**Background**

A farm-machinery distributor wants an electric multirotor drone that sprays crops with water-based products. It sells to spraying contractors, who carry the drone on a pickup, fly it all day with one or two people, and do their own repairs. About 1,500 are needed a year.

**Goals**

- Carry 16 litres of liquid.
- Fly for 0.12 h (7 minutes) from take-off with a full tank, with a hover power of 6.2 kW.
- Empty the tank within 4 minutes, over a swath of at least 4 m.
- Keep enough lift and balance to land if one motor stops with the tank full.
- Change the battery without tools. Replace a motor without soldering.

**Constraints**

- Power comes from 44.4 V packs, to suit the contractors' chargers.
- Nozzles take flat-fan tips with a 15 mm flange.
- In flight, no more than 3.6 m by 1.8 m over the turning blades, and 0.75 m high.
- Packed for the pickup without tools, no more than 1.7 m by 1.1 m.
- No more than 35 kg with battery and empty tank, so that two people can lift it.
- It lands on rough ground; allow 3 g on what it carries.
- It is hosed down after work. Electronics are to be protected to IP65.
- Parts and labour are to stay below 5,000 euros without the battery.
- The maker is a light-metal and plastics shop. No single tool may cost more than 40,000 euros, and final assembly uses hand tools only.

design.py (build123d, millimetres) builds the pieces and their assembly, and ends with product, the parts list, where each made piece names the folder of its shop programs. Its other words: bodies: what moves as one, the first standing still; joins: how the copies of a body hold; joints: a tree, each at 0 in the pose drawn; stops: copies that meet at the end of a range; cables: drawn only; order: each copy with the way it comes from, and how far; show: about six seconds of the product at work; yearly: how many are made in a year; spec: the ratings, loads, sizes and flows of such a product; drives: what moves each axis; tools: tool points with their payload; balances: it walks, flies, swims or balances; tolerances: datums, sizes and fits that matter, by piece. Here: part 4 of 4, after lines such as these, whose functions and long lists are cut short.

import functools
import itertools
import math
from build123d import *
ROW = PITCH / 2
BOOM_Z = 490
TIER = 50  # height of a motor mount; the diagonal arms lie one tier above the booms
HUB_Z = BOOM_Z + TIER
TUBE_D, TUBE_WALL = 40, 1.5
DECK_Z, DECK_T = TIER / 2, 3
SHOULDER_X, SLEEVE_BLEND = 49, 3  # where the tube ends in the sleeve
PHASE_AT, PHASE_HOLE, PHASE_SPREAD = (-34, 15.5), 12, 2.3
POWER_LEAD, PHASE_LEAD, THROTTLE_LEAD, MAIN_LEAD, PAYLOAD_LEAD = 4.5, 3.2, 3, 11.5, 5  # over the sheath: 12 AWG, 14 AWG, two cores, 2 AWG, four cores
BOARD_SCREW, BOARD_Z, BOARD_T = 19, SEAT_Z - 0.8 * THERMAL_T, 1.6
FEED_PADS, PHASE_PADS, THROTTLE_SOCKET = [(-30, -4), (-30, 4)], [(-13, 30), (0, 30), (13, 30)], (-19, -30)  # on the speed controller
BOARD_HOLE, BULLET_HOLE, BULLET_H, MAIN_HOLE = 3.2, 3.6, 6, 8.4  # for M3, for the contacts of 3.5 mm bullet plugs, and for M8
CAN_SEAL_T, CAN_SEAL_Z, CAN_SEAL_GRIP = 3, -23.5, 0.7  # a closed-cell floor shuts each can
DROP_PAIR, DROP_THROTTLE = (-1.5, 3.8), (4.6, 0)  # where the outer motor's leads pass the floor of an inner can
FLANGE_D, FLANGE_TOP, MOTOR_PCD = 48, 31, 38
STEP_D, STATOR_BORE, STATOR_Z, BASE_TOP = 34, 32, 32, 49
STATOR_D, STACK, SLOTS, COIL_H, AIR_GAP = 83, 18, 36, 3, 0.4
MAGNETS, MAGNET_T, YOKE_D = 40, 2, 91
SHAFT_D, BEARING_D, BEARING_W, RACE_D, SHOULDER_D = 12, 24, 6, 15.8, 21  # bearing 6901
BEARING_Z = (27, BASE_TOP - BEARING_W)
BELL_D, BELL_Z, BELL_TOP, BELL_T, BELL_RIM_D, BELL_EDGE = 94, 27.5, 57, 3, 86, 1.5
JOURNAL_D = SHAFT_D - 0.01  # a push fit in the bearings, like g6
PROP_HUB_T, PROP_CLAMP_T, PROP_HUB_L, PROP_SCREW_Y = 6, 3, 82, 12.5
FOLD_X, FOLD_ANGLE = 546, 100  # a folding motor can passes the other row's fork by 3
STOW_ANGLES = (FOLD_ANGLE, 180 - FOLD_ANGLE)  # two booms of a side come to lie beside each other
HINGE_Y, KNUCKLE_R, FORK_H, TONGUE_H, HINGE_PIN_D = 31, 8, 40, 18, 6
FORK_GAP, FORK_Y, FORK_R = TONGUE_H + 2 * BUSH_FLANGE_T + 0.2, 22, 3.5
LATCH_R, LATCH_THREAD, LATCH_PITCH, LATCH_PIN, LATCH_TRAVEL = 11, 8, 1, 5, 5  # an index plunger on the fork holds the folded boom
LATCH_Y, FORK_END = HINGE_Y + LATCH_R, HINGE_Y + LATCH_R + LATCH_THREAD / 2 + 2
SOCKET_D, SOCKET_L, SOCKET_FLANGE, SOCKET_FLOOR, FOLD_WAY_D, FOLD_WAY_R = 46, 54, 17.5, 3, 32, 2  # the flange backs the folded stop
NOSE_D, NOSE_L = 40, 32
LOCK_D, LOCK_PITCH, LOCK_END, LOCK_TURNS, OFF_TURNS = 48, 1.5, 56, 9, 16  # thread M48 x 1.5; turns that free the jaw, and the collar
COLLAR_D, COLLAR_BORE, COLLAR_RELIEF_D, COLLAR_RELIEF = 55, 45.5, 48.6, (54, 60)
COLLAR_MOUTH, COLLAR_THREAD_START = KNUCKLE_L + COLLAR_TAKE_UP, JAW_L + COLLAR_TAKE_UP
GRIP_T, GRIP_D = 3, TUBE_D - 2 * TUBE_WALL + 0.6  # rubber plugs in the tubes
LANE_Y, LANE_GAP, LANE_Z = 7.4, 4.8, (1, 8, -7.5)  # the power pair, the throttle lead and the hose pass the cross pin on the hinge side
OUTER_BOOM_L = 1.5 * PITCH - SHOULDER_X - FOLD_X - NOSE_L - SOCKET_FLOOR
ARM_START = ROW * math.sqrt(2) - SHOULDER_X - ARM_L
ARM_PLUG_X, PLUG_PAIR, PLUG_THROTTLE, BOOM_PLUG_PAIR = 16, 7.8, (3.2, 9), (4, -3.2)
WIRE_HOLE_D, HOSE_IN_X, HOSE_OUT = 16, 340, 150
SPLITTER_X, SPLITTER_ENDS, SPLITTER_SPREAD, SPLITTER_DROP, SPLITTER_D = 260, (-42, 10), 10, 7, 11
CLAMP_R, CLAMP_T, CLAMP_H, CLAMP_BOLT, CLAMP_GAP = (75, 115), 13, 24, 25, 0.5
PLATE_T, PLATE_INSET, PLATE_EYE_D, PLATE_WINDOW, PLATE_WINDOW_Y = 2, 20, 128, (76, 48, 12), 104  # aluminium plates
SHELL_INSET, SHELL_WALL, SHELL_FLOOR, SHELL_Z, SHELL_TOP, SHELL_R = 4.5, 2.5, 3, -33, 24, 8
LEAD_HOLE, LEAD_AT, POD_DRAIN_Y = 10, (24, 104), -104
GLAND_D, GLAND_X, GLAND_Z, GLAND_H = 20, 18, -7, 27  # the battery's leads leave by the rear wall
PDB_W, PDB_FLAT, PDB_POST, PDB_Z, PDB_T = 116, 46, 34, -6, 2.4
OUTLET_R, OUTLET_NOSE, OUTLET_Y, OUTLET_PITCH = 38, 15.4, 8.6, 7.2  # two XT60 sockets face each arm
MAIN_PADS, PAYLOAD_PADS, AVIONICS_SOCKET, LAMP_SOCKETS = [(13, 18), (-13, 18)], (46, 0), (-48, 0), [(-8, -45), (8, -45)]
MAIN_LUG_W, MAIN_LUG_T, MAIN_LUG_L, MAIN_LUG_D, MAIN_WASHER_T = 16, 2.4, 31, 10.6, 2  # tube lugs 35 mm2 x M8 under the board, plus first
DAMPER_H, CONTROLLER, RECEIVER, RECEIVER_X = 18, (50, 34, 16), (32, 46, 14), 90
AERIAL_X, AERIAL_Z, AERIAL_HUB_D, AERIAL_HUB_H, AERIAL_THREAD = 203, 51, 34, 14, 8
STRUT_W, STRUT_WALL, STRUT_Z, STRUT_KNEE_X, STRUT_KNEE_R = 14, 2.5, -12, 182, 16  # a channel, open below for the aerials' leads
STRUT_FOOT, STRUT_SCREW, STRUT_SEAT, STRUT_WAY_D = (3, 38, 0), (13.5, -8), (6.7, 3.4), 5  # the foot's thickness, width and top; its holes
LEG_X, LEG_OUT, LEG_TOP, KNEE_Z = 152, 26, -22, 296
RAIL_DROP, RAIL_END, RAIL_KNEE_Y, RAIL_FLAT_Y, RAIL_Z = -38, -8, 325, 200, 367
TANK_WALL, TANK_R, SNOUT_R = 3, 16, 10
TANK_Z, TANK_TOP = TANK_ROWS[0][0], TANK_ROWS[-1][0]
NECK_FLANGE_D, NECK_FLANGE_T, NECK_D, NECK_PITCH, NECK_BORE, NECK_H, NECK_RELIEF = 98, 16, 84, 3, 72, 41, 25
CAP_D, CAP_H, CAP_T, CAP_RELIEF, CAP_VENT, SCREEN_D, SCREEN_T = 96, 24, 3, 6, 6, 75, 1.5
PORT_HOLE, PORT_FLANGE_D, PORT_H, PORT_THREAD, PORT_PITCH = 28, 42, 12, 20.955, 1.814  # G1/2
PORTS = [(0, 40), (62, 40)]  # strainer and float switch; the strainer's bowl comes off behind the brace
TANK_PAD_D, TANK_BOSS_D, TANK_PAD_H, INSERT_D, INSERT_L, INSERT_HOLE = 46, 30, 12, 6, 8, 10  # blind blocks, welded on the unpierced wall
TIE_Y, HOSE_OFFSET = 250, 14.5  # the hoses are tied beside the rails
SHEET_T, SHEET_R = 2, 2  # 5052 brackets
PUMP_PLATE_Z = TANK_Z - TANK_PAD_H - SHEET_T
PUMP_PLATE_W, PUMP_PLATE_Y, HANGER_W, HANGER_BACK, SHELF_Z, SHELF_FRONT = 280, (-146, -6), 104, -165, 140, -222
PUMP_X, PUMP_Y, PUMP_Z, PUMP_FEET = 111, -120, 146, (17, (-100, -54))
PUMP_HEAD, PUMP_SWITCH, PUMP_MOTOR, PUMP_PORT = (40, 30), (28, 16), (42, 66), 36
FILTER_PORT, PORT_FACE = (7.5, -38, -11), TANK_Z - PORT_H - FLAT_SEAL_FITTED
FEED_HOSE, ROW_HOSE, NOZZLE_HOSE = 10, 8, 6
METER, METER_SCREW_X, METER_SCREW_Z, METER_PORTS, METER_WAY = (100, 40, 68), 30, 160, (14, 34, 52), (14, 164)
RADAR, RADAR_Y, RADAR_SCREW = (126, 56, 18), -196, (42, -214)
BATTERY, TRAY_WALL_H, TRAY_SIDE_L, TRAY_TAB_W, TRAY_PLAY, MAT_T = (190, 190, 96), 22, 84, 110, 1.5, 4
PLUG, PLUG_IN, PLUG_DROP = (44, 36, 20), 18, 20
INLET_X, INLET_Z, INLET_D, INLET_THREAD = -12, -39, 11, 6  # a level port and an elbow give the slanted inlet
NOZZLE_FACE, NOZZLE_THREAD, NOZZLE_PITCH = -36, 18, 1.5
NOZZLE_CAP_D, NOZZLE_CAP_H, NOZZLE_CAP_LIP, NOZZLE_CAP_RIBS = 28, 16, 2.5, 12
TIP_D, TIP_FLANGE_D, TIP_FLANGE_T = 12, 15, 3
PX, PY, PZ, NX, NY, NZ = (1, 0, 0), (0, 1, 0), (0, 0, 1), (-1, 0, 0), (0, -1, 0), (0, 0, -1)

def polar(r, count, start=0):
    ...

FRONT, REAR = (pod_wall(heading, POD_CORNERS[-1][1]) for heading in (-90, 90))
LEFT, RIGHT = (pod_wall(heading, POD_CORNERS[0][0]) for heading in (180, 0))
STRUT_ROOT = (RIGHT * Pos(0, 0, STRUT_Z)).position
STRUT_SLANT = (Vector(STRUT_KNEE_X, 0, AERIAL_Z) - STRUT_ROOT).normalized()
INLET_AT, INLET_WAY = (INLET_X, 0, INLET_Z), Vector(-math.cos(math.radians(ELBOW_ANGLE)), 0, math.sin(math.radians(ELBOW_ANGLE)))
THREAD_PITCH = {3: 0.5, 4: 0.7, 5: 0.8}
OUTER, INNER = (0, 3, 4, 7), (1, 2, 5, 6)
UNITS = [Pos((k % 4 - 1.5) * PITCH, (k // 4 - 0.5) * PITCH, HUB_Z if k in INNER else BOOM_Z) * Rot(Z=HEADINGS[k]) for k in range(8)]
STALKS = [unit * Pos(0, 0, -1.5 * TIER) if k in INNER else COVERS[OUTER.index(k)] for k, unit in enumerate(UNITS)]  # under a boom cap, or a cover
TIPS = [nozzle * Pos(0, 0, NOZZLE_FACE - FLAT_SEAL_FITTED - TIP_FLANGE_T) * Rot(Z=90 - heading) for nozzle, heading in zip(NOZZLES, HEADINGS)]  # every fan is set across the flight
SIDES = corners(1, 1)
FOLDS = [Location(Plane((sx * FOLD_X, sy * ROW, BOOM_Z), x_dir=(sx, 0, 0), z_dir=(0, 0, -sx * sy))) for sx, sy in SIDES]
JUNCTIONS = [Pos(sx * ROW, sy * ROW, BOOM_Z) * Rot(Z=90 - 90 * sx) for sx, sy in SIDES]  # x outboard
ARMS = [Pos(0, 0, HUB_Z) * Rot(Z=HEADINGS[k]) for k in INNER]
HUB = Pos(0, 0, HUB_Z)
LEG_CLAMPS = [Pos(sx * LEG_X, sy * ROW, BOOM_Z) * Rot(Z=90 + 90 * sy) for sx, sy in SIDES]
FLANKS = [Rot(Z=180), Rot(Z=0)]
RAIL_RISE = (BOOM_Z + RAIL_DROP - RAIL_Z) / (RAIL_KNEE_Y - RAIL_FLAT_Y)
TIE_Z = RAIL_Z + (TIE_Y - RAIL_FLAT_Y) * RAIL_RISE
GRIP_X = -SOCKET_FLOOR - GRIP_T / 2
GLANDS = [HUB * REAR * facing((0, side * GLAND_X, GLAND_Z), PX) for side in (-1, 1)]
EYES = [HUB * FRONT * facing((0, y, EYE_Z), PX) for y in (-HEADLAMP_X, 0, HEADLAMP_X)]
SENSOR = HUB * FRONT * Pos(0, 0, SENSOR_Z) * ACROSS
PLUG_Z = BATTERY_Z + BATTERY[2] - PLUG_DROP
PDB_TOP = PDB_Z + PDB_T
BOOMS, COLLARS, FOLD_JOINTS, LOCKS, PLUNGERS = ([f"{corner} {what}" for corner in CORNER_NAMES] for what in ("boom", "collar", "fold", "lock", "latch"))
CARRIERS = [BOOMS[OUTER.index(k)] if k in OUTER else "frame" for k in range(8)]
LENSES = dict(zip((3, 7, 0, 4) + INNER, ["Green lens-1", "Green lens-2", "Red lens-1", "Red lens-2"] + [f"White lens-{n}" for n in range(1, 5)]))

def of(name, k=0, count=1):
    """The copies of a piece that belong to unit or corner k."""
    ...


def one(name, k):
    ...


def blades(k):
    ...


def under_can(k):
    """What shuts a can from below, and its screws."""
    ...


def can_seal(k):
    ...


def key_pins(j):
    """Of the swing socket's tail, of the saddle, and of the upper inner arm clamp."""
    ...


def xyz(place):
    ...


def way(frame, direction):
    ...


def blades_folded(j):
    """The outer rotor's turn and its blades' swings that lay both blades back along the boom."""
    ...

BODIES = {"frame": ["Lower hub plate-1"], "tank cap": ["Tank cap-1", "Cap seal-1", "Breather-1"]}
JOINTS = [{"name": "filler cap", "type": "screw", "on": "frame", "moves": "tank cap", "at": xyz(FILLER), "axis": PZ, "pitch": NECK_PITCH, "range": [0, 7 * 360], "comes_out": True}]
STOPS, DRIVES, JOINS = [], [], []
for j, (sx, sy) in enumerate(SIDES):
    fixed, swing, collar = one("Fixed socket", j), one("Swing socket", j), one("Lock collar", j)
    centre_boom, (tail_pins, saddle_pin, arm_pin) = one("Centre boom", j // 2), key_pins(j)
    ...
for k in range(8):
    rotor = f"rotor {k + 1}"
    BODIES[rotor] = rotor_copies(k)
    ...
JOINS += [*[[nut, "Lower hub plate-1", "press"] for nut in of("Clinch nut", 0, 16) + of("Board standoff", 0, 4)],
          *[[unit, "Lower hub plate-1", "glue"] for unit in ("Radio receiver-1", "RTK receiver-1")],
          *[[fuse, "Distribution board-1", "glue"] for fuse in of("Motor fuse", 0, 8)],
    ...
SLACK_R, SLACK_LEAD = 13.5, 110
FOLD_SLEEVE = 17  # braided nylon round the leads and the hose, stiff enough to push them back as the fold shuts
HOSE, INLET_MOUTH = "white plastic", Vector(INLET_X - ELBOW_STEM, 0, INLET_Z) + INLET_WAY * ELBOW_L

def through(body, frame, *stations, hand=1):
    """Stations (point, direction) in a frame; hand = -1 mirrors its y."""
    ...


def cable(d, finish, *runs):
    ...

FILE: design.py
def corner_cables(j):
    (sx, sy), inner, outer, boom = SIDES[j], UNITS[INNER[j]], UNITS[OUTER[j]], BOOMS[j]
    junction, hand = JUNCTIONS[j], -sx * sy  # with the hand, y points toward the other row
    face, fold, nose, plug = BOARD_Z - BOARD_T, FOLD_X - ROW, OUTLET_R + OUTLET_NOSE, ARM_START + ARM_PLUG_X + GRIP_T / 2
    boom_plug, floor = -SHOULDER_X - ARM_PLUG_X - GRIP_T / 2, TIER + CAN_SEAL_Z + CAN_SEAL_T / 2

    def past_fold(y, z, clock):
        """Through the grip and the fold, which draws 36 mm out of three loose turns in the outer boom."""
        radius, lead = SLACK_R, SLACK_LEAD
        turns = [((fold + 140 + lead * n / 4, radius * c, radius * s), (lead / math.tau, -radius * s, radius * c)) for n, (c, s) in enumerate(polar(1, 4, clock) * 3)]
        turns.append(((fold + 140 + 3 * lead, *polar(radius, 1, clock - 45)[0]), PX))
        return (through("frame", junction, ((fold - SOCKET_L, y, z), PX), ((fold + GRIP_X, y, z), PX), hand=hand)
                + through(boom, junction, ((fold + 100, y, 0.8 * z), PX), *turns, hand=hand))

    def into_inlet(k):
        return through(CARRIERS[k], STALKS[k], (INLET_MOUTH + INLET_WAY * 5, -INLET_WAY), (INLET_MOUTH, -INLET_WAY))

    def from_controller(side):
        x, y, z = sx * (14 + 2 * side * hand), sy * (CONTROLLER[1] / 2 - 2), PDB_TOP + DAMPER_H + CONTROLLER[2] / 2
        return through("frame", HUB, ((x, y, z), (0, sy, 0))) + through("frame", ARMS[j], *[((r, side * PLUG_THROTTLE[0], PLUG_THROTTLE[1]), PX) for r in (ARM_START, plug)])
    cables = []
    for (x, y), pole, colour in zip(FEED_PADS, (-1, 1), ("red rubber", "black rubber")):  # looking out along an arm, plus is the left contact of an outlet
        z, lane = BOOM_PLUG_PAIR[1], -LANE_GAP / 2 * pole * hand
        to_pad = (((boom_plug, y, z), PX), ((x - 14, y, z), PX), ((x, y, face - BULLET_H), PZ))
        near, far = ([((r, side * OUTLET_Y - pole * pitch / 2, 0), PX) for r, pitch in ((nose, OUTLET_PITCH), (plug, PLUG_PAIR))] for side in (-1, 1))
        drop = DROP_PAIR[0], math.copysign(DROP_PAIR[1], lane)
        cables += [cable(POWER_LEAD, colour, through("frame", ARMS[j], *near, ((ROW - 100, -7, 1 - 3.6 * pole), PX)), through("frame", inner, *to_pad)),
                   cable(POWER_LEAD, colour, through("frame", ARMS[j], *far, ((ROW - 100, 6 - 2.4 * pole, -9), PX)),
                         through("frame", inner, ((boom_plug, -2.4 * pole, -6), PX), ((-24, -2.4 * pole, -4), PX)),
                         through("frame", junction, ((*drop, floor + 2), NZ), ((*drop, 17), NZ), ((18, drop[1], 0), PX), ((48, LANE_Y / 2, lane), PX), hand=hand),
                         past_fold(LANE_Y - lane, LANE_Z[0], 70 + 6 * lane), through(boom, outer, ((-SHOULDER_X - 50, y, z), PX), *to_pad))]
    x, y = THROTTLE_SOCKET
    to_socket = (((boom_plug, -PLUG_THROTTLE[0], PLUG_THROTTLE[1]), PX), ((-42, -9.5, 1.5), PX), ((x - 3, y + 7, 0), (0.5, -0.8, 0.25)), ((x, y, face - 4), PZ))
    cables += [cable(THROTTLE_LEAD, "grey rubber", from_controller(-1), through("frame", inner, *to_socket)),
               cable(THROTTLE_LEAD, "grey rubber", from_controller(1), through("frame", inner, ((boom_plug, 9.5, 1.5), PX), ((-36, 9.5, 1.5), PX), ((-18, 5, 2), (1, -0.2, 0))),
                     through("frame", junction, ((*DROP_THROTTLE, floor + 4), NZ), ((*DROP_THROTTLE, 17), NZ), ((18, 0, 5), PX), hand=hand),
                     past_fold(LANE_Y, LANE_Z[1], 112), through(boom, outer, ((-SHOULDER_X - 50, -PLUG_THROTTLE[0], PLUG_THROTTLE[1]), PX), *to_socket))]
    start, spread, drop = SPLITTER_X + SPLITTER_ENDS[1] - ROW, SPLITTER_SPREAD, -TUBE_D / 2 - SPLITTER_DROP
    wall, hose_in = (TUBE_WALL - TUBE_D) / 2, HOSE_IN_X - ROW
    cables += [cable(NOZZLE_HOSE, HOSE, through("frame", junction, ((start, spread, drop), PX), ((-95, 40, -33), (1, 0.6, 0)), ((-50, 47, -34), (1, -0.7, 0)), hand=hand), into_inlet(INNER[j])),
               cable(NOZZLE_HOSE, HOSE, through("frame", junction, ((start, -spread, drop), PX), ((hose_in - 42, -22, -19), (1, -0.65, 0.5)), ((hose_in, wall, 0), (1, 1, 0)),
                                                ((hose_in + 44, LANE_Y, LANE_Z[2]), PX), hand=hand), past_fold(LANE_Y, LANE_Z[2], 20),
                     through(boom, outer, ((-HOSE_OUT - 36, 0, -8), PX), ((-HOSE_OUT, 0, wall), (1, 0, -1)), ((-116, -8, -36), (1, -0.35, -0.1)), ((-88, -14, -35), PX),
                             ((-58, -4, -35), (1, 0.3, -0.2))), into_inlet(OUTER[j])),
               cable(FOLD_SLEEVE, "black fabric", through("frame", junction, ((fold - SOCKET_FLOOR, LANE_Y, 0), PX), hand=hand), through(boom, junction, ((fold + 100, LANE_Y, 0), PX), hand=hand))]
    beside, port = LEG_X + HOSE_OFFSET, (METER[0] / 2 + 12, HANGER_BACK - METER[1] / 2, SHELF_Z + SHEET_T + METER_PORTS[2 if sy < 0 else 1])
    past_clamps = LEG_X + (TANK_PAD_D + ROW_HOSE) / 2
    up_the_tank = ([((112, -202, 235), (0.5, -0.15, 0.85)), ((136, -210, 310), (0.35, -0.05, 1))] if sy < 0 else
                   [((128, -192, 215), (0.55, -0.1, 0.8)), ((166, -190, 305), (0.2, 0.1, 1)), ((past_clamps, -130, RAIL_Z), PY), ((past_clamps, 130, RAIL_Z), PY), ((beside, 190, RAIL_Z + 2), (0, 1, 0.15))])
    route = [(port, PX), *up_the_tank, ((beside, sy * TIE_Y, TIE_Z), (0, sy, RAIL_RISE)), ((beside + 1, sy * 325, BOOM_Z + RAIL_DROP - 3), (0, sy, 0.35)),
             ((beside + 16, sy * (ROW - 30), BOOM_Z + drop - 2), (0.55, sy * 0.83, 0.05)), ((SPLITTER_X + SPLITTER_ENDS[0], sy * ROW, BOOM_Z + drop), PX)]
    return cables + [cable(ROW_HOSE, HOSE, through("frame", FLANKS[sx > 0], *route, hand=sx))]


def motor_leads(k):
    low, leads = BOARD_Z - BOARD_T - BULLET_H, []
    for (dx, dy), (x, y) in zip(polar(PHASE_SPREAD, 3, 100), PHASE_PADS):
        start = Vector(PHASE_AT[0] + dx, PHASE_AT[1] + dy, low)
        span = Vector(x, y, low) - start
        leads.append(cable(PHASE_LEAD, "black rubber", through(CARRIERS[k], UNITS[k], ((start.X, start.Y, STATOR_Z - COIL_H), NZ), (start, NZ),
                                                               (start + span / 2 - Vector(0, 0, span.length / 2), span), ((x, y, low), PZ))))
    return leads


def pod_cables():
    cables, socket_z, (width, length, _) = [], PDB_TOP + DAMPER_H + CONTROLLER[2] / 2, CONTROLLER
    top, way_in = RECEIVER[2] - CLAMP_H, (RIGHT * Pos(0, 0, STRUT_SCREW[1])).position

    def up_the_strut(y, end):
        """Through the foot, and along the channel, where it is glued."""
        beside, knee = Vector(0, y, 0), Vector(STRUT_KNEE_X, y, AERIAL_Z)
        return [(way_in + beside - Vector(4, 0, 0), PX), (way_in + beside + Vector(3, 0, 0), PX), (STRUT_ROOT + beside + STRUT_SLANT * 18, STRUT_SLANT), (knee - STRUT_SLANT * 8, STRUT_SLANT),
                (knee + Vector(8, 0, 0), PX), ((AERIAL_X - 5, y, AERIAL_Z), PX), ((AERIAL_X + 1, y, AERIAL_Z + end), (1, 0, end / 3))]

    def behind(unit, depth):
        return through("frame", unit, ((0, 0, -depth), PZ))
    loop_y, loop_r = GLAND_H + REAR.position.Y + 8, (HUB_Z + GLAND_Z - PLUG_Z) / 2
    for side, (x, y), (lamp_x, lamp_y), gland, lamp, colour in zip((-1, 1), MAIN_PADS[::-1], LAMP_SOCKETS, GLANDS[::-1], EYES[::2], ("black rubber", "red rubber")):
        flank = HUB * FLANKS[side > 0]
        cables += [  # the battery's leads hang in a loop behind the pod: the plug is pulled along them, and laid on the pod while the battery is changed
            cable(MAIN_LEAD, colour, through("frame", HUB, ((x, y + MAIN_LUG_L, PDB_Z - MAIN_LUG_D / 2), PY)), behind(gland, 12), behind(gland, -GLAND_H - 8),
                  through("frame", Pos(), ((side * 13, loop_y + loop_r, PLUG_Z + loop_r), NZ), *[((side * 9, at, PLUG_Z), NY) for at in (loop_y, BATTERY[1] / 2 + PLUG[1])])),
            cable(3, "grey rubber", through("frame", flank, ((width / 2 - 2, -7, socket_z), PX), ((60, -7, socket_z - 4), (1, 0, -0.35)), ((RECEIVER_X - 8, -7, top - 2), NZ), hand=side)),
            cable(2.5, "grey rubber", through("frame", HUB, ((lamp_x, lamp_y, PDB_TOP + 4), PZ), ((lamp_x + side, lamp_y - 12, PDB_TOP + 14), NY),
                                              ((side * 20, -PLATE_WINDOW_Y, 0), (side * 0.35, -1, -0.35))), behind(lamp, 12)),
            cable(3, "grey rubber", through("frame", HUB, ((side * 7, 2 - length / 2, socket_z), NY), ((side * 8, -62, socket_z - 4), (0, -1, -0.2))), behind(EYES[1] if side < 0 else SENSOR, 14)),
            cable(1.8, "black rubber", through("frame", flank, ((RECEIVER_X + RECEIVER[0] / 2, -1, top - 3), PX), *up_the_strut(-1, 2 * side), hand=side)),
            cable(1.8, "black rubber", through("frame", flank, ((RECEIVER_X + 8, 14, top), PZ), ((82, 16, 8), (-1, 0.1, 0.4)), ((0, 23 + 2 * side, 22), NX), hand=side),
                  through("frame", flank * Rot(Z=180), ((80, 14, 6), (1, -0.2, -0.3)), *up_the_strut(1, 2 * side), hand=-side))]
    x, y = AVIONICS_SOCKET
    return cables + [cable(3, "grey rubber", through("frame", HUB, ((x, y, PDB_TOP + 4), PZ), ((x, y, socket_z - 11), PZ), ((x + 11, y, socket_z), PX), ((2 - width / 2, y, socket_z), PX)))]


def tank_cables():
    side_x, near, floor, (x, y, z) = METER[0] / 2, HANGER_BACK - 7, SHELF_Z + SHEET_T, FILTER_PORT
    (lead_x, lead_y), (float_x, float_y) = LEAD_AT, PORTS[1]
    cables = [
        cable(PAYLOAD_LEAD, "black rubber",
              through("frame", HUB, ((*PAYLOAD_PADS, PDB_Z), NZ), ((38, 13, PDB_Z - 15), (-0.5, 0.85, 0)), ((lead_x - 2, 60, PDB_Z - 14), (-0.1, 1, 0.05)),
                      ((lead_x + 1, lead_y - 16, PDB_Z - 8), (0, 1, 0.1)), ((lead_x, lead_y, SHELL_Z + 4), NZ), ((lead_x, lead_y, SHELL_Z - 2), NZ)),
              through("frame", Pos(), ((lead_x + 18, lead_y, 488), PX), ((90, 112, 490), PX), ((114, 122, 460), NZ),  # round the way by which the battery comes out
                      ((112, 140, 380), (0, 0.35, -0.95)), ((106, 166, 334), (-0.1, 0.4, -0.9)), ((102, 171, 304), (-0.1, -0.15, -1)), ((96, 154, 244), (-0.1, -0.45, -1)),
                      ((90, 104, 180), (-0.05, -1, -0.4)), ((86, 40, 171), (-0.2, -1, 0)), ((54, -20, 170), (-0.45, -1, 0)), ((24, -80, 169), (-0.45, -1, 0)),
                      ((3, HANGER_BACK + 20, METER_WAY[1]), NY), ((3, HANGER_BACK, METER_WAY[1]), NY))),
        cable(3, "black rubber", through("frame", Pos(), ((side_x, -198, floor + 11), PX), ((RADAR[0] / 2 + 11, -198, floor), NZ), ((RADAR[0] / 2, -198, floor - 11), NX))),
        cable(3, "black rubber", through("frame", Pos(), ((float_x, float_y - 15, PORT_FACE - 4), NY), ((42, -22, 174), (-0.5, -1, 0)), ((14, -80, 173), (-0.4, -1, 0)),
                                         ((-3, HANGER_BACK + 20, METER_WAY[1]), NY), ((-3, HANGER_BACK, METER_WAY[1]), NY)))]
    for side in (-1, 1):
        flank, inlet_y = FLANKS[side > 0], HANGER_BACK - METER[1] / 2
        cables += [
            cable(FEED_HOSE, HOSE, through("frame", flank, ((x, PORTS[0][1] + y, PORT_FACE + z), NY), ((PUMP_X - PUMP_PORT, PUMP_Y, PUMP_Z), PX), hand=side)),
            cable(FEED_HOSE, HOSE, through("frame", flank, ((PUMP_X + PUMP_PORT, PUMP_Y, PUMP_Z), PX), ((PUMP_X + PUMP_PORT + 32, (PUMP_Y + inlet_y) / 2, PUMP_Z + 4), (0, -1, 0.1)),
                                      ((PUMP_X + PUMP_PORT, inlet_y, PUMP_Z + 8), (-1, 0, 0.05)), ((side_x + 12, inlet_y, floor + METER_PORTS[0]), NX), hand=side)),
            cable(4, "black rubber", through("frame", flank, ((side_x, near, floor + 24), PX), ((PUMP_X - 16, near, PUMP_Z + 10), (0.9, 0.1, -0.4)), ((PUMP_X, PUMP_Y - PUMP_HEAD[1] / 2 - 7, PUMP_Z), PY), hand=side))]
    return cables


# ---------------------------------------------------------------- order of assembly
def put(copies, direction=PZ, travel=30, frame=Pos()):
    return {"put": [copies] if isinstance(copies, str) else copies, "from": way(frame, direction), "travel": travel}


def group(name, *steps):
    return {"group": name, "steps": list(steps)}


def first(copy):
    return {"put": [copy]}


def motor_unit_steps(k):
    unit, bearings = UNITS[k], list(zip(of("Bearing outer ring", k, 2), of("Bearing inner ring", k, 2)))
    return [
        group(f"bell {k + 1}", first(one("Motor bell", k)), put(one("Motor shaft", k), PZ, 35), put(one("Magnet ring", k), NZ), put(one("Wave washer", k), NZ)),
        group(f"motor {k + 1}", first(one("Motor base", k)), put(list(bearings[0]), NZ, 15), put(list(bearings[1]), PZ, 15), put(one("Motor stator", k), PZ, 20),
              put(f"@bell {k + 1}", PZ, 30), put(one("Shaft circlip", k), NZ, 10)),
        group(f"unit {k + 1}", first(one("Motor mount", k)), put(one("Motor grommet", k), PZ, 10), put(LENSES[k], PX, 15, unit), put(f"@motor {k + 1}", PZ, 10),
              put(of("Motor screw", k, 4), NZ, 60), put(one("Thermal pad", k), NZ, 50), put(one("Speed controller", k), NZ, 50), put(of("Board screw", k, 4), NZ, 55))]


def mount_steps(k, tube):
    """The unit goes on its tube as far as the shoulder and is pinned; its leads are plugged in from below, and the seal shuts them in."""
    floor, *screws = under_can(k)
    keyed = [group(floor, first(floor), put(key_pins(INNER.index(k))[1], PZ, 10))] if k in INNER else []
    return [put(f"@unit {k + 1}", PX, 65, tube), put(one("Key pin", k), PZ, 10), put(of("Sleeve screw", k, 2), PY, 20, UNITS[k]), put(can_seal(k), NZ, 10),
            *keyed, put("@" * len(keyed) + floor, NZ, 10), put(screws, NZ, 35)]


def nozzle_steps(k):
    return [
        group(f"nozzle {k + 1}", first(one("Nozzle body", k)), put(one("Stalk", k), PZ, 20), put(one("Nozzle gasket", k), NZ, 10), put(one("Nozzle tip", k), NZ, 10),
              put(one("Nozzle cap", k), NZ, 30)),
        put(one("Stalk root", k), NZ, 10), put(of("Stalk screw", k, 2), NZ, 80), put(one("Inlet fitting", k), NX, 8, STALKS[k]), put(f"@nozzle {k + 1}", NZ, 20)]


def propeller_steps(k):
    washers = of("Friction washer", k, 4)
    return [*[group(wing, first(wing), put(bush, PZ, 10)) for wing, bush in zip(blades(k), of("Blade bush", k, 2))],
            group(f"propeller {k + 1}", first(one("Propeller hub", k)), put(washers[::2], PZ, 12), *[put(f"@{wing}", PZ, 30) for wing in blades(k)], put(washers[1::2], PZ, 5),
                  put(of("Blade spring", k, 2), PZ, 5), put(one("Propeller clamp", k), PZ, 5), put(of("Blade screw", k, 2), PZ, 22)),
            put(f"@propeller {k + 1}", PZ, 25), put(of("Propeller screw", k, 2), PZ, 30)]


def landing_gear_steps():
    steps = [first("Landing loop-1"),
             group("brace", first("Cross brace-1"), *[step for n, flank in enumerate(FLANKS) for step in (
                 put(one("Brace socket", n), PX, 40, flank), put(one("Brace bolt", n), NY, 30, flank), put(one("Brace nut", n), PY, 10, flank))]),
             put("@brace", PZ, 25), put("Landing loop-2", NZ, 25), put(of("Skid rivet", 0, 2), PZ, 15)]
    for n in (0, 1):
        steps.append(group(f"rail {n + 1}", first(one("Tank rail", n)), *[step for j in (n, n + 2) for step in (
            put(one("Leg clamp", j), NY, 55, LEG_CLAMPS[j]), put(of("Leg bolt", j, 2)[1], PX, 40, LEG_CLAMPS[j]), put(of("Leg nut", j, 2)[1], NX, 12, LEG_CLAMPS[j]))]))
    inserts, dampers = of("Tank insert", 0, 12), of("Tank damper", 0, 8)
    return steps + [
        group("pumps", first("Pump plate-1"), put(of("Pump", 0, 2), NZ, 10), put(of("Pump screw", 0, 8), PZ, 12), put("Terrain radar-1", NZ, 10), put(of("Radar screw", 0, 2), PZ, 12),
              put("Flow meter-1", NY, 65), put(of("Meter screw", 0, 2), PY, 12)),
        group("tank", first("Tank-1"), put("Filler neck-1", PZ, 10), put(of("Tank port", 0, 2), NZ, 10), put(of("Tank pad", 0, 4), PZ, 10), put(of("Tank boss", 0, 4), NZ, 10),
              put(inserts[:8], PZ, 12), put(inserts[8:], NZ, 12), put("@pumps", NZ, 60), put(of("Plate screw", 0, 4), NZ, 20),
              put(of("Port gasket", 0, 2), NZ, 10), put("Outlet filter-1", NZ, 20), put("Float switch-1", NZ, 70), put("Battery tray-1", PZ, 10),
              put("Battery mat-1", PZ, 25), put(dampers[::2], PZ, 10), put("@rail 1", PZ, 20), put("@rail 2", PZ, 20), put(dampers[1::2], PZ, 12),
              put(of("Rail clamp", 0, 4), PZ, 25), put(of("Hanger screw", 0, 8), PZ, 40)),
        put("@tank", PZ, 370),
        *[step for j in range(4) for step in (put(of("Leg bolt", j, 2)[0], PX, 40, LEG_CLAMPS[j]), put(of("Leg nut", j, 2)[0], NX, 12, LEG_CLAMPS[j]))]]


def hub_steps():
    halves = of("Arm clamp", 0, 16)
    return [
        group("board", first("Distribution board-1"), put(of("Motor fuse", 0, 8), PZ, 10), put(of("Main lug", 0, 2), NZ, 10), put(of("Main bolt", 0, 2), NZ, 25), put(of("Main washer", 0, 2), PZ, 20), put(of("Main nut", 0, 2), PZ, 20)),
        *[group(f"keyed clamp {j + 1}", first(halves[4 * j + 1]), put(key_pins(j)[2], PZ, 10)) for j in range(4)],
        *[group(f"arm {j + 1}", first(one("Diagonal arm", j)), put(one("Arm plug", j), NX, 25, ARMS[j])) for j in range(4)],
        group("lower plate", first("Lower hub plate-1"), put(of("Clinch nut", 0, 16), NZ, 5), put(of("Board standoff", 0, 4), NZ, 25), put(["Radio receiver-1", "RTK receiver-1"], PZ, 10),
              put("@board", PZ, 20), put(of("Controller damper", 0, 4), PZ, 10), put("Flight controller-1", PZ, 10), put(of("Controller screw", 0, 4), PZ, 10)),
        *[group(f"strut {n + 1}", first(one("Aerial strut", n)), *[put(insert, side, 8) for insert, side in zip(of("Aerial insert", n, 2), (PZ, NZ))]) for n in (0, 1)],
        *[step for k in INNER for step in motor_unit_steps(k)],
        group("cross", first("Pod shell-1"), put(["Pod grommet-1", "Breather-2"], PZ, 60), *[step for n, wall in enumerate((LEFT, RIGHT)) for step in (
                  put(f"@strut {n + 1}", PX, 10, wall), put(of("Strut screw", n, 2), PX, 15, wall), put(of("Strut nut", n, 2), NX, 12, wall))],
              put("@lower plate", PZ, 55), put(of("Hub post", 0, 4), PZ, 50), put(of("Sealing washer", 0, 4), NZ, 10), put(of("Pod screw", 0, 4), NZ, 20),
              put(["Camera-1", "Obstacle radar-1", *of("Headlamp", 0, 2)], PX, 20, FRONT), put(of("Gland nut", 0, 2), PZ, 45, REAR), put(of("Lead gland", 0, 2), PX, 15, REAR), put(halves[::2], PZ, 50),
              *[put(copy, PX, travel, ARMS[j]) for j in range(4) for copy, travel in ((one("Arm seal", j), 20), (f"@arm {j + 1}", 110))],
              *[put(f"@keyed clamp {j + 1}", PZ, 30) for j in range(4)], put(halves[3::4], PZ, 30), put("Upper hub plate-1", PZ, 15), put(of("Clamp bolt", 0, 16), PZ, 60),
              *[step for j, k in enumerate(INNER) for step in mount_steps(k, ARMS[j])])]


def outer_boom_steps(j):
    k, fold, (low, high) = OUTER[j], FOLDS[j], of("Fold bush", j, 2)[::-1]
    return [
        put(one("Fixed socket", j), PX, 55, fold), put(one("Cross pin", j), PZ, 50), *motor_unit_steps(k),
        group(BOOMS[j], first(one("Swing socket", j)), put(high, PZ, 20), put(low, NZ, 20), put(one("Outer boom", j), PX, 60, fold),
              *[put(pin, side, 10) for pin, side in zip(key_pins(j)[0], (PZ, NZ))],
              put(one("Collar O-ring", j), PX, OUTER_BOOM_L, fold), put(one("Lock collar", j), PX, OUTER_BOOM_L + NOSE_L, fold),
              put(of("Boom grommet", j, 3)[2], NZ, 12), put(one("Boom plug", j), PX, 25, fold), *mount_steps(k, fold), *nozzle_steps(k)),
        put(f"@{BOOMS[j]}", PX, 40, fold), put(one("Fold pin", j), PZ, 50), put(one("Fold pin clip", j), PY, 12), put([one("Latch body", j), one("Latch pin", j)], PZ, 20)]


# Each lead is laid from the hub outward, with bare contacts first: through the arm, the inner can, its seal and its saddle, and, before the cross is set down, into the boom.
# Plugs, seals and grips are threaded on as it goes, and its contacts are housed last. The pinch screws come last, when the saddles' pins have set the booms.
ORDER = [
    *landing_gear_steps(), put(of("Centre boom", 0, 2), PX, FOLD_X + LEG_X + 20),
    *[put(of("Boom grommet", j, 3)[n], side, 12) for j, (_, sy) in enumerate(SIDES) for n, side in enumerate((PZ, (0, sy, 0)))], put(of("Hose splitter", 0, 4), NZ, 10), {"put": of("Splitter tie", 0, 4), "in_place": "tied"},
    *hub_steps(), put("@cross", PZ, 30), *[put(one("Cable grip", j), PX, 10, FOLDS[j]) for j in range(4)],
    *[step for j, k in enumerate(INNER) for step in (put(one("Boom cap", j), NZ, 25), put(of("Cap screw", j, 4), NZ, 35), *nozzle_steps(k))], put(of("Pinch screw", 0, 4), PZ, 20),
    *[step for j in range(4) for step in outer_boom_steps(j)],
    put(of("RTK aerial", 0, 2), PZ, 10), put(of("Radio aerial", 0, 2), NZ, 120),
    put("Pod gasket-1", PZ, 15), put("Pod cover-1", PZ, 25), put(of("Sealing washer", 1, 4), PZ, 15), put(of("Pod screw", 1, 4), PZ, 25),
    put("Filler screen-1", PZ, 45), group("cap", first("Tank cap-1"), put("Cap seal-1", NZ, 25), put("Breather-1", PZ, 15)), put("@cap", PZ, 25),
    *[step for k in range(8) for step in propeller_steps(k)],
    {"put": of("Hose tie", 0, 4), "in_place": "tied"},
    put("Battery-1", PY, ROW + BATTERY[1] / 2 + TUBE_D), {"put": of("Battery strap", 0, 2), "in_place": "tied"}, put("Battery plug-1", PY, 20)]


# ---------------------------------------------------------------- the product
def made(folder, material, finish, **more):
    return {"folder": folder, "material": material, "finish": finish, **more}


def unit(name, material, finish, grams, *threads, **more):
    return {"bought": name, "material": material, "finish": finish, "grams": grams, **({"threads": list(threads)} if threads else {}), **more}


def thread(male, d, pitch, start, end):
    return {"male": male, "d": d, "pitch": pitch, "from": list(start), "to": list(end)}


def axial(male, d, pitch, z0, z1):
    return thread(male, d, pitch, (0, 0, z0), (0, 0, z1))


def m4_holes(spots, direction):
    return [thread(False, 4, THREAD_PITCH[4], at, Vector(at) + Vector(direction) * 10) for at in spots]


LOCKING = {"Pod screw": " with nylon patch", "Strut screw": ""}  # liquid thread lock would crack the ASA; the struts have lock nuts
AL, AL_SHEET, AL_HARD, AL_CAST = "aluminium 6061-T6", "aluminium 5052-H32", "aluminium 7075-T6", "aluminium A380"
BLACK, CARBON, SILVER = (f"{colour} anodised aluminium" for colour in ("#1d1e20", "#222527", "#a2a6aa"))
POWDERED, DARK = "#1d1e20 paint", "#2b2c2f plastic"
MOTOR = "frameless brushless outrunner motor 8318, stator 83 x 18, 100 KV, 44.4 V, 2.3 N m, 45 A peak, leads with 3.5 mm bullet plugs"
LATCH = "mini index plunger M8 x 1, pin 5, travel 5, with rest position, stainless"
SCREWS = {"Hanger screw": "ISO4762 M5x35", "Brace bolt": "ISO7380 M4x25", "Leg bolt": "ISO7380 M4x35", "Plate screw": "ISO7380 M5x10", "Main bolt": "ISO7380 M8x20",
          "Pinch screw": "ISO4762 M4x16", "Sleeve screw": "ISO4762 M4x16", "Saddle screw": "ISO4762 M4x12", "Cap screw": "ISO4762 M4x12", "Motor screw": "ISO10642 M4x12", "Propeller screw": "ISO7380 M4x25",
          "Clamp bolt": "ISO4762 M4x55", "Pod screw": "ISO7380 M4x12", "Cover screw": "ISO7380 M4x10", "Pump screw": "ISO7380 M4x10",
          "Meter screw": "ISO7380 M4x10", "Radar screw": "ISO7380 M4x10", "Board screw": "ISO7380 M3x8", "Stalk screw": "ISO7380 M3x8", "Controller screw": "ISO7380 M3x6",
          "Strut screw": "ISO10642 M3x12", "Strut nut": "ISO10511 M3", "Main nut": "ISO7040 M8", "Brace nut": "ISO10511 M4", "Leg nut": "ISO10511 M4"}
SPRAYING = {f"rotor {k + 1}": 3 * 360 for k in range(8)}
STOWED = {name: angle + SPRAYING.get(name, 0) for j in range(4) for name, angle in blades_folded(j).items()}

product = {
    "name": "Eight-rotor crop spraying drone",
    "yearly": 1500,
    "pieces": {
        "Landing loop": made("landing_loop", AL, POWDERED), "Tank rail": made("tank_rail", AL, POWDERED), "Cross brace": made("cross_brace", AL, POWDERED),
        "Brace socket": made("brace_socket", AL, BLACK), "Leg clamp": made("leg_clamp", AL_CAST, POWDERED),
        "Centre boom": made("centre_boom", AL, CARBON), "Outer boom": made("outer_boom", AL, CARBON), "Diagonal arm": made("diagonal_arm", AL, CARBON),
        "Boom saddle": made("boom_saddle", AL_CAST, POWDERED), "Boom cap": made("boom_cap", AL_CAST, POWDERED),
        "Fixed socket": made("fixed_socket", AL_CAST, "#a2a6aa paint", threads=[thread(False, LATCH_THREAD, LATCH_PITCH, *[(0, LATCH_Y, side * h / 2) for h in (FORK_H, FORK_GAP)]) for side in (-1, 1)]),
        "Swing socket": made("swing_socket", AL, SILVER, threads=[thread(True, LOCK_D, LOCK_PITCH, (NOSE_L, 0, 0), (LOCK_END, 0, 0))]),
        "Lock collar": made("lock_collar", AL, SILVER, threads=[axial(False, LOCK_D, LOCK_PITCH, COLLAR_THREAD_START, COLLAR_RELIEF[0])]),
        "Fold pin": made("fold_pin", "stainless steel 303", "stainless steel"), "Cable grip": made("cable_grip", "rubber EPDM", "black rubber"),
        "Arm plug": made("arm_plug", "rubber EPDM", "black rubber"), "Boom plug": made("boom_plug", "rubber EPDM", "black rubber"),
        "Can seal": made("can_seal", "foam", "black rubber"), "Junction seal": made("junction_seal", "foam", "black rubber"),
        "Motor mount": made("motor_mount", AL_CAST, POWDERED), "Mount cover": made("mount_cover", AL_SHEET, BLACK),
        "Green lens": made("lamp_lens", "PC", "#8fd14a plastic"), "Red lens": made("lamp_lens", "PC", "#b8302a plastic"), "White lens": made("lamp_lens", "PC", "#77797b plastic"),
        "Speed controller": made("speed_controller", "FR4", "green"), "Thermal pad": made("thermal_pad", "silicone", "grey rubber"),
        "Motor base": made("motor_base", AL, BLACK), "Motor bell": made("motor_bell", AL, BLACK), "Motor shaft": made("motor_shaft", "stainless steel 303", "stainless steel"),
        "Propeller hub": made("propeller_hub", AL_HARD, BLACK), "Propeller clamp": made("propeller_clamp", AL_HARD, BLACK),
        "Blade CCW": made("blade_ccw", "PA6-GF30", DARK), "Blade CW": made("blade_cw", "PA6-GF30", DARK),
        "Stalk root": made("stalk_root", "PA6-GF30", DARK), "Stalk": made("stalk", AL, BLACK),
        "Nozzle cap": made("nozzle_cap", "PP", "#2fc4a5 plastic", threads=[axial(False, NOZZLE_THREAD, NOZZLE_PITCH, TIP_FLANGE_T, NOZZLE_CAP_H - NOZZLE_CAP_LIP)]),
        "Lower hub plate": made("lower_hub_plate", AL, BLACK), "Upper hub plate": made("upper_hub_plate", AL, BLACK), "Arm clamp": made("arm_clamp", AL_CAST, "aluminium"),
        "Distribution board": made("distribution_board", "FR4", "green"),
        "Pod shell": made("pod_shell", "ASA", "#4a4b4f plastic"), "Pod cover": made("pod_cover", "ASA", "#66676b plastic"), "Pod gasket": made("pod_gasket", "foam", "black rubber"),
        "Aerial strut": made("aerial_strut", "ASA", DARK),
        "Tank": made("tank", "HDPE", "white plastic"),
        "Filler neck": made("filler_neck", "HDPE", "white plastic", threads=[axial(True, NECK_D, NECK_PITCH, NECK_RELIEF, NECK_H)]),
        "Tank cap": made("tank_cap", "PP", "#3a3b3e plastic", threads=[axial(False, NECK_D, NECK_PITCH, CAP_T - CAP_H, -CAP_RELIEF)]),
        "Cap seal": made("cap_seal", "rubber EPDM", "black rubber"),
        "Tank port": made("tank_port", "HDPE", "white plastic", threads=[axial(False, PORT_THREAD, PORT_PITCH, -PORT_H, TANK_WALL)]),
        "Tank pad": made("tank_pad", "HDPE", "white plastic"), "Tank boss": made("tank_boss", "HDPE", "white plastic"),
        "Tank damper": made("tank_damper", "rubber EPDM", "black rubber"), "Rail clamp": made("rail_clamp", AL_CAST, POWDERED),
        "Pump plate": made("pump_plate", AL_SHEET, "#8b8e92 anodised aluminium"), "Battery tray": made("battery_tray", AL_SHEET, BLACK), "Battery mat": made("battery_mat", "foam", "black rubber"),
        **{name: {"bought": size + LOCKING.get(name, " with thread lock" * name.endswith("screw")), "finish": "stainless steel"} for name, size in SCREWS.items()},
        "Clinch nut": {"bought": "CLINCH M4"}, "Board standoff": {"bought": "STANDOFF M3x20"}, "Tank insert": {"bought": "INSERT M5x8"},
        "Fold pin clip": {"bought": "DIN6799 5"},
        "Aerial insert": {"bought": "INSERT M8x5"}, "Collar O-ring": {"bought": "ORING 43x1.5"}, "Bearing outer ring": {"bought": "BEARING 6901"}, "Bearing inner ring": {"bought": "BEARING 6901"},
        "Cross pin": unit("slotted spring pin ISO 8752 4 x 44, stainless", "stainless spring steel 301", "stainless steel", 2.6),
        "Key pin": unit("solid pin, grooved over half its length, DIN 1472 4 x 6, stainless", "stainless steel 303", "stainless steel", 0.59),
        "Latch body": unit(LATCH, "stainless steel 303", "stainless steel", 4, axial(True, LATCH_THREAD, LATCH_PITCH, 0, (FORK_GAP - FORK_H) / 2)),
        "Latch pin": unit(LATCH, "stainless steel 303", DARK, 5),
        "Blade bush": unit("solid bronze plain bush ISO 4379 C 6 x 10 x 6, CuSn8", "phosphor bronze", "bronze", 2.6),
        "Skid rivet": unit("steel blind rivet 4.8 x 10, dome, zinc steel, grip 4 to 6", "cold-heading steel C10C", "zinc steel", 2),
        "Main lug": unit("tinned copper tube lug 35 mm2 x M8", "copper", "tin", 11),
        "Main washer": unit("conical spring washer DIN 6796 M8, 8.4 x 18 x 2, stainless", "stainless spring steel 301", "stainless steel", 3.1),
        "Motor fuse": unit("surface-mount fuse 40 A, 60 V DC, 10.1 x 3.1 x 3.1, opens within 5 s at 80 A", "FR4", "white plastic", 0.3),
        "Lead gland": unit("cable gland M20 x 1.5, cable 7 to 13 mm, nylon, IP68", "PA6", DARK, 9, axial(True, GLAND_D, 1.5, 0, -9)),
        "Gland nut": unit("gland locknut M20 x 1.5, nylon", "PA6", DARK, 2, axial(False, GLAND_D, 1.5, 0, 6)),
        "Fold bush": unit("flanged plain bush 6 x 8 x 6, flange 12, plastic", "filled pa6 with solid lubricant", "dark grey plastic", 0.28),
        "Wave washer": unit("wave spring washer for bearing 625, 15.6 x 12.8 x 0.2, free height 1.8, 20 N", "spring steel", "bright steel", 0.098, flexible=True),
        "Shaft circlip": unit("shaft circlip DIN 471 12 x 1, groove 11.5 x 1.1", "spring steel", "blackened spring steel", 0.496, flexible=True),
        "Friction washer": unit("ptfe washer 6.2 x 20 x 0.8", "PTFE", "white plastic", 0.5),
        "Blade spring": unit("wave spring washer 11 x 6.3 x 0.2, free height 1.0, 40 N, stainless", "stainless spring steel 301", "stainless steel", 0.1, flexible=True),
        "Sealing washer": unit("bonded sealing washer M4, 4.1 x 7.2 x 1, stainless with NBR lip", "stainless steel 304", "stainless steel", 0.2),
        "Nozzle gasket": unit("flat gasket 8 x 15 x 2, FKM", "rubber FKM", "black rubber", 0.5), "Port gasket": unit("flat gasket G1/2, 21 x 30 x 2, FKM", "rubber FKM", "black rubber", 1.3),
        "Breather": unit("push-in duckbill check valve 6 mm, 3 mm panel, FKM, opens at 2 mbar", "rubber FKM", "black rubber", 0.4, flexible=True),
        "Boom grommet": unit("push-in rubber grommet 16 x 13, 1.5 mm panel", "rubber EPDM", "black rubber", 0.5, flexible=True),
        "Arm seal": unit("self-adhesive closed-cell EPDM foam tape 10 x 1.5", "foam", "black rubber", 0.3),
        "Hose tie": unit("cable tie 3.6 x 140, weatherproof", "PA6", DARK, 0.5, flexible=True),
        "Splitter tie": unit("cable tie 4.8 x 200, weatherproof", "PA6", DARK, 1, flexible=True),
        "Blade screw": unit("low-head shoulder screw 6 x 12, M5, stainless, thread lock", "stainless steel 304", "stainless steel", 5, axial(True, 5, 0.8, 0, 1 - PROP_HUB_T)),
        "Hub post": unit("hexagon standoff M4 x 48, female-female, 7 across flats, aluminium", AL, SILVER, 4.7, axial(False, 4, 0.7, 0, 12), axial(False, 4, 0.7, 2 * CLAMP_H, 2 * CLAMP_H - 12)),
        "Motor grommet": unit("push-in rubber sealing grommet 12, three holes for 3.2 mm leads, 3 mm panel", "rubber EPDM", "black rubber", 0.8, flexible=True),
        "Pod grommet": unit("push-in rubber grommet 10 x 5, 3 mm panel", "rubber EPDM", "black rubber", 0.7, flexible=True),
        "Motor stator": unit(MOTOR, "electrical steel M270-35A", "copper", 400), "Magnet ring": unit(MOTOR, "mild steel S235", "nickel", 125),
        "Flight controller": unit("flight controller with redundant IMU, barometer, compass, eight PWM outputs and CAN, 12 V 3 W", AL, "dark grey paint", 75),
        "Controller damper": unit("rubber buffer 7 x 18, M3 male-female", "rubber NR", "black rubber", 2, axial(True, 3, 0.5, 0, -6), axial(False, 3, 0.5, DAMPER_H, DAMPER_H - 6)),
        "Radio receiver": unit("control and video radio link 2.4 GHz, two aerial sockets, 12 V 3 W", AL, "dark grey paint", 40),
        "RTK receiver": unit("RTK GNSS heading receiver, two aerial sockets, 12 V 1.5 W", AL, "dark grey paint", 40),
        "RTK aerial": unit("helical GNSS aerial, M8 stud", "ASA", DARK, 22, axial(True, AERIAL_THREAD, 1.25, 0, -5)),
        "Radio aerial": unit("stub aerial 2.4 GHz, M8 stud", "ASA", DARK, 12, axial(True, AERIAL_THREAD, 1.25, 0, -5)),
        "Camera": unit("sealed FPV camera, 14 mm barrel, 12 V 1 W", AL, BLACK, 9), "Headlamp": unit("sealed LED spot lamp, 14 mm barrel, 12 V 3 W", AL, "#c9ccd0 plastic", 7),
        "Obstacle radar": unit("77 GHz obstacle radar, 2 to 20 m, 12 V 2 W", "PBT-GF30", "#45474b plastic", 45),
        "Terrain radar": unit("24 GHz terrain radar, 1 to 10 m, 12 V 2 W", "PBT-GF30", DARK, 110, *m4_holes([(s * RADAR_SCREW[0], RADAR_SCREW[1] - RADAR_Y, RADAR[2]) for s in (-1, 1)], NZ)),
        "Flow meter": unit("two-channel electromagnetic flow meter with payload hub, 44.4 V 2 W, 0.3 to 5 l/min, push-in ports", "PP", "#55575b plastic", 220,
                           *m4_holes([(s * METER_SCREW_X, 0, METER_SCREW_Z - SHELF_Z - SHEET_T) for s in (-1, 1)], NY)),
        "Pump": unit("brushless diaphragm pump with driver, 44.4 V 60 W, 3.5 l/min, 5 bar, FKM valves, push-in ports for 10 mm tube", "PP", DARK, 340,
                     *m4_holes([(s * PUMP_FEET[0], y - PUMP_Y, PUMP_PLATE_Z - PUMP_Z) for s in (-1, 1) for y in PUMP_FEET[1]], NZ)),
        "Outlet filter": unit("bowl strainer G1/2, 80 mesh, two push-in ports for 10 mm tube", "PP", "#8b8e92 plastic", 40, axial(True, PORT_THREAD, PORT_PITCH, 0, 12)),

        "Float switch": unit("reed float switch G1/2, 12 V", "PP", "white plastic", 20, axial(True, PORT_THREAD, PORT_PITCH, 0, 14)),
        "Filler screen": unit("filler basket strainer 72, 30 mesh", "PP", "white plastic", 16),
        "Hose splitter": unit("push-in Y connector, 8 mm to 2 x 6 mm tube", "acetal (POM)", DARK, 11),
        "Inlet fitting": unit("push-in swivel elbow 45 degrees, M6 with sealing ring, 6 mm tube, 10 bar", "acetal (POM)", DARK, 4, thread(True, INLET_THREAD, 1, (0, 0, 0), (5, 0, 0))),
        "Nozzle body": unit("nozzle body for 12 mm tube with FKM anti-drip valve and strainer, M18 x 1.5", "PA6-GF30", DARK, 26,
                            axial(True, NOZZLE_THREAD, NOZZLE_PITCH, NOZZLE_FACE + 12, NOZZLE_FACE)),
        "Nozzle tip": unit("flat fan spray tip 110-015, ceramic orifice", "acetal (POM)", "#2fc4a5 plastic", 2),
        "Battery": unit("lithium polymer battery 12S 44.4 V 22 Ah 977 Wh, 20C, with protection board, fuse and thermistor", "PC-ABS", "#202123 plastic", 6000),
        "Battery plug": unit("anti-spark battery plug, 250 A lasting, 400 A for 30 s, keyed, for 35 mm2", "PA6", DARK, 70),
        "Battery strap": unit("hook-and-loop battery strap 20 x 650", "nylon webbing", "black fabric", 12, flexible=True),
    },
    "bodies": BODIES,
    "joins": JOINS,
    "joints": JOINTS,
    "stops": STOPS,
    "drives": DRIVES,
    "tools": [{"on": "Tank-1", "at": [0, 0, TANK_Z], "payload_kg": 16}],
    "balances": True,
    # 44.4 V, 140 A in hover with a full tank, 300 A peak: battery, anti-spark plug, two 2 AWG leads, M8 lugs, distribution board. Pulling the plug isolates the craft; the stop is on the remote.
    #   Motors 1 to 8 (17 A, 37 A peak): a 40 A fuse and an XT60 outlet each, a 12 AWG pair, bullet plugs, the speed controller in the can, three phase leads with bullet plugs. No brake or encoder.
    #   Pumps (1.4 A each, own drivers), flow meter, terrain radar, float switch: fused payload cable to the hub in the flow meter, then one lead each.
    # 12 V, 1 A, fused, from the distribution board: two headlamps. A second rail like it: flight controller, and through it both receivers, camera and obstacle radar.
    # Throttle: each speed controller has a PWM lead of its own from the flight controller, into an optocoupler. Each controller feeds its own lamp.
    # CAN joins only the flight controller and the payload hub, each with its own terminator; no motor depends on it.
    # Throttle, sensor, lamp and payload cables have two to four cores in one sheath. Their plugs, the bullet plugs and the XT60 plugs are left out
    # Liquid: tank, filter, 10 mm hoses, a pump and a channel of the flow meter for each side, 8 mm hoses, splitters, 6 mm hoses, stalks, nozzles.
    #   Eight tips pass 4.7 l/min at 3 bar, and empty the tank in 3.4 minutes.
    "cables": [*[c for j in range(4) for c in corner_cables(j)], *[c for k in range(8) for c in motor_leads(k)], *pod_cables(), *tank_cables()],
    "order": ORDER,
    "tolerances": {
        "Motor base": {"general": "ISO 2768-fK", "datums": [[0.45 * FLANGE_D, 0, DECK_Z], [0, 0, BEARING_Z[0] + BEARING_W / 2]],
                       "features": [*[{"at": [0, 0, z + BEARING_W / 2], "size": "JS7", "position": 0.03, "ra": 0.8} for z in BEARING_Z],
                                    {"at": [STATOR_BORE / 2, 0, BEARING_Z[1]], "size": "h7", "position": 0.03}, {"at": [(SHOULDER_D + BEARING_D) / 4, 0, BEARING_Z[1]], "place": 0.03}]},
        "Motor shaft": {"general": "ISO 2768-fK", "features": [{"at": [JOURNAL_D / 2, 0, BEARING_Z[1]], "size": "js6", "ra": 0.8}, {"at": [SHAFT_D / 2, 0, BELL_TOP - BELL_T], "size": "js6"}]},
        "Motor bell": {"general": "ISO 2768-fK", "features": [{"at": [0, 0, BELL_TOP - BELL_T], "size": "H7"}, {"at": [YOKE_D / 2, 0, BEARING_Z[1]], "size": "H7"}]}},
    "show": [
        {"move": SPRAYING, "seconds": 3, "steady": True},
        {"move": {**STOWED, **dict.fromkeys(LOCKS, LOCK_TURNS * 360), **dict.fromkeys(PLUNGERS, LATCH_TRAVEL)}, "seconds": 1.2},
        {"move": dict.fromkeys(FOLD_JOINTS[1:3], STOW_ANGLES[0]), "seconds": 1},
        {"move": dict.fromkeys(FOLD_JOINTS[::3], STOW_ANGLES[1]), "seconds": 1},
        {"move": dict.fromkeys(PLUNGERS, 0), "seconds": 0.3}],
    "spec": {"grams": 27000,
             "volts": 44.4, "watts": 6200, "run_hours": 0.12,
             "ip": 65,  # the pod and the cans; the boards are lacquered as well
             "flows": [{"of": "water", "bar": 3, "in": xyz(STALKS[0] * Pos(INLET_MOUTH - INLET_WAY * 3)), "out": xyz(TIPS[0] * Pos(0, 0, -9.5)), "bore": 1}]},
}
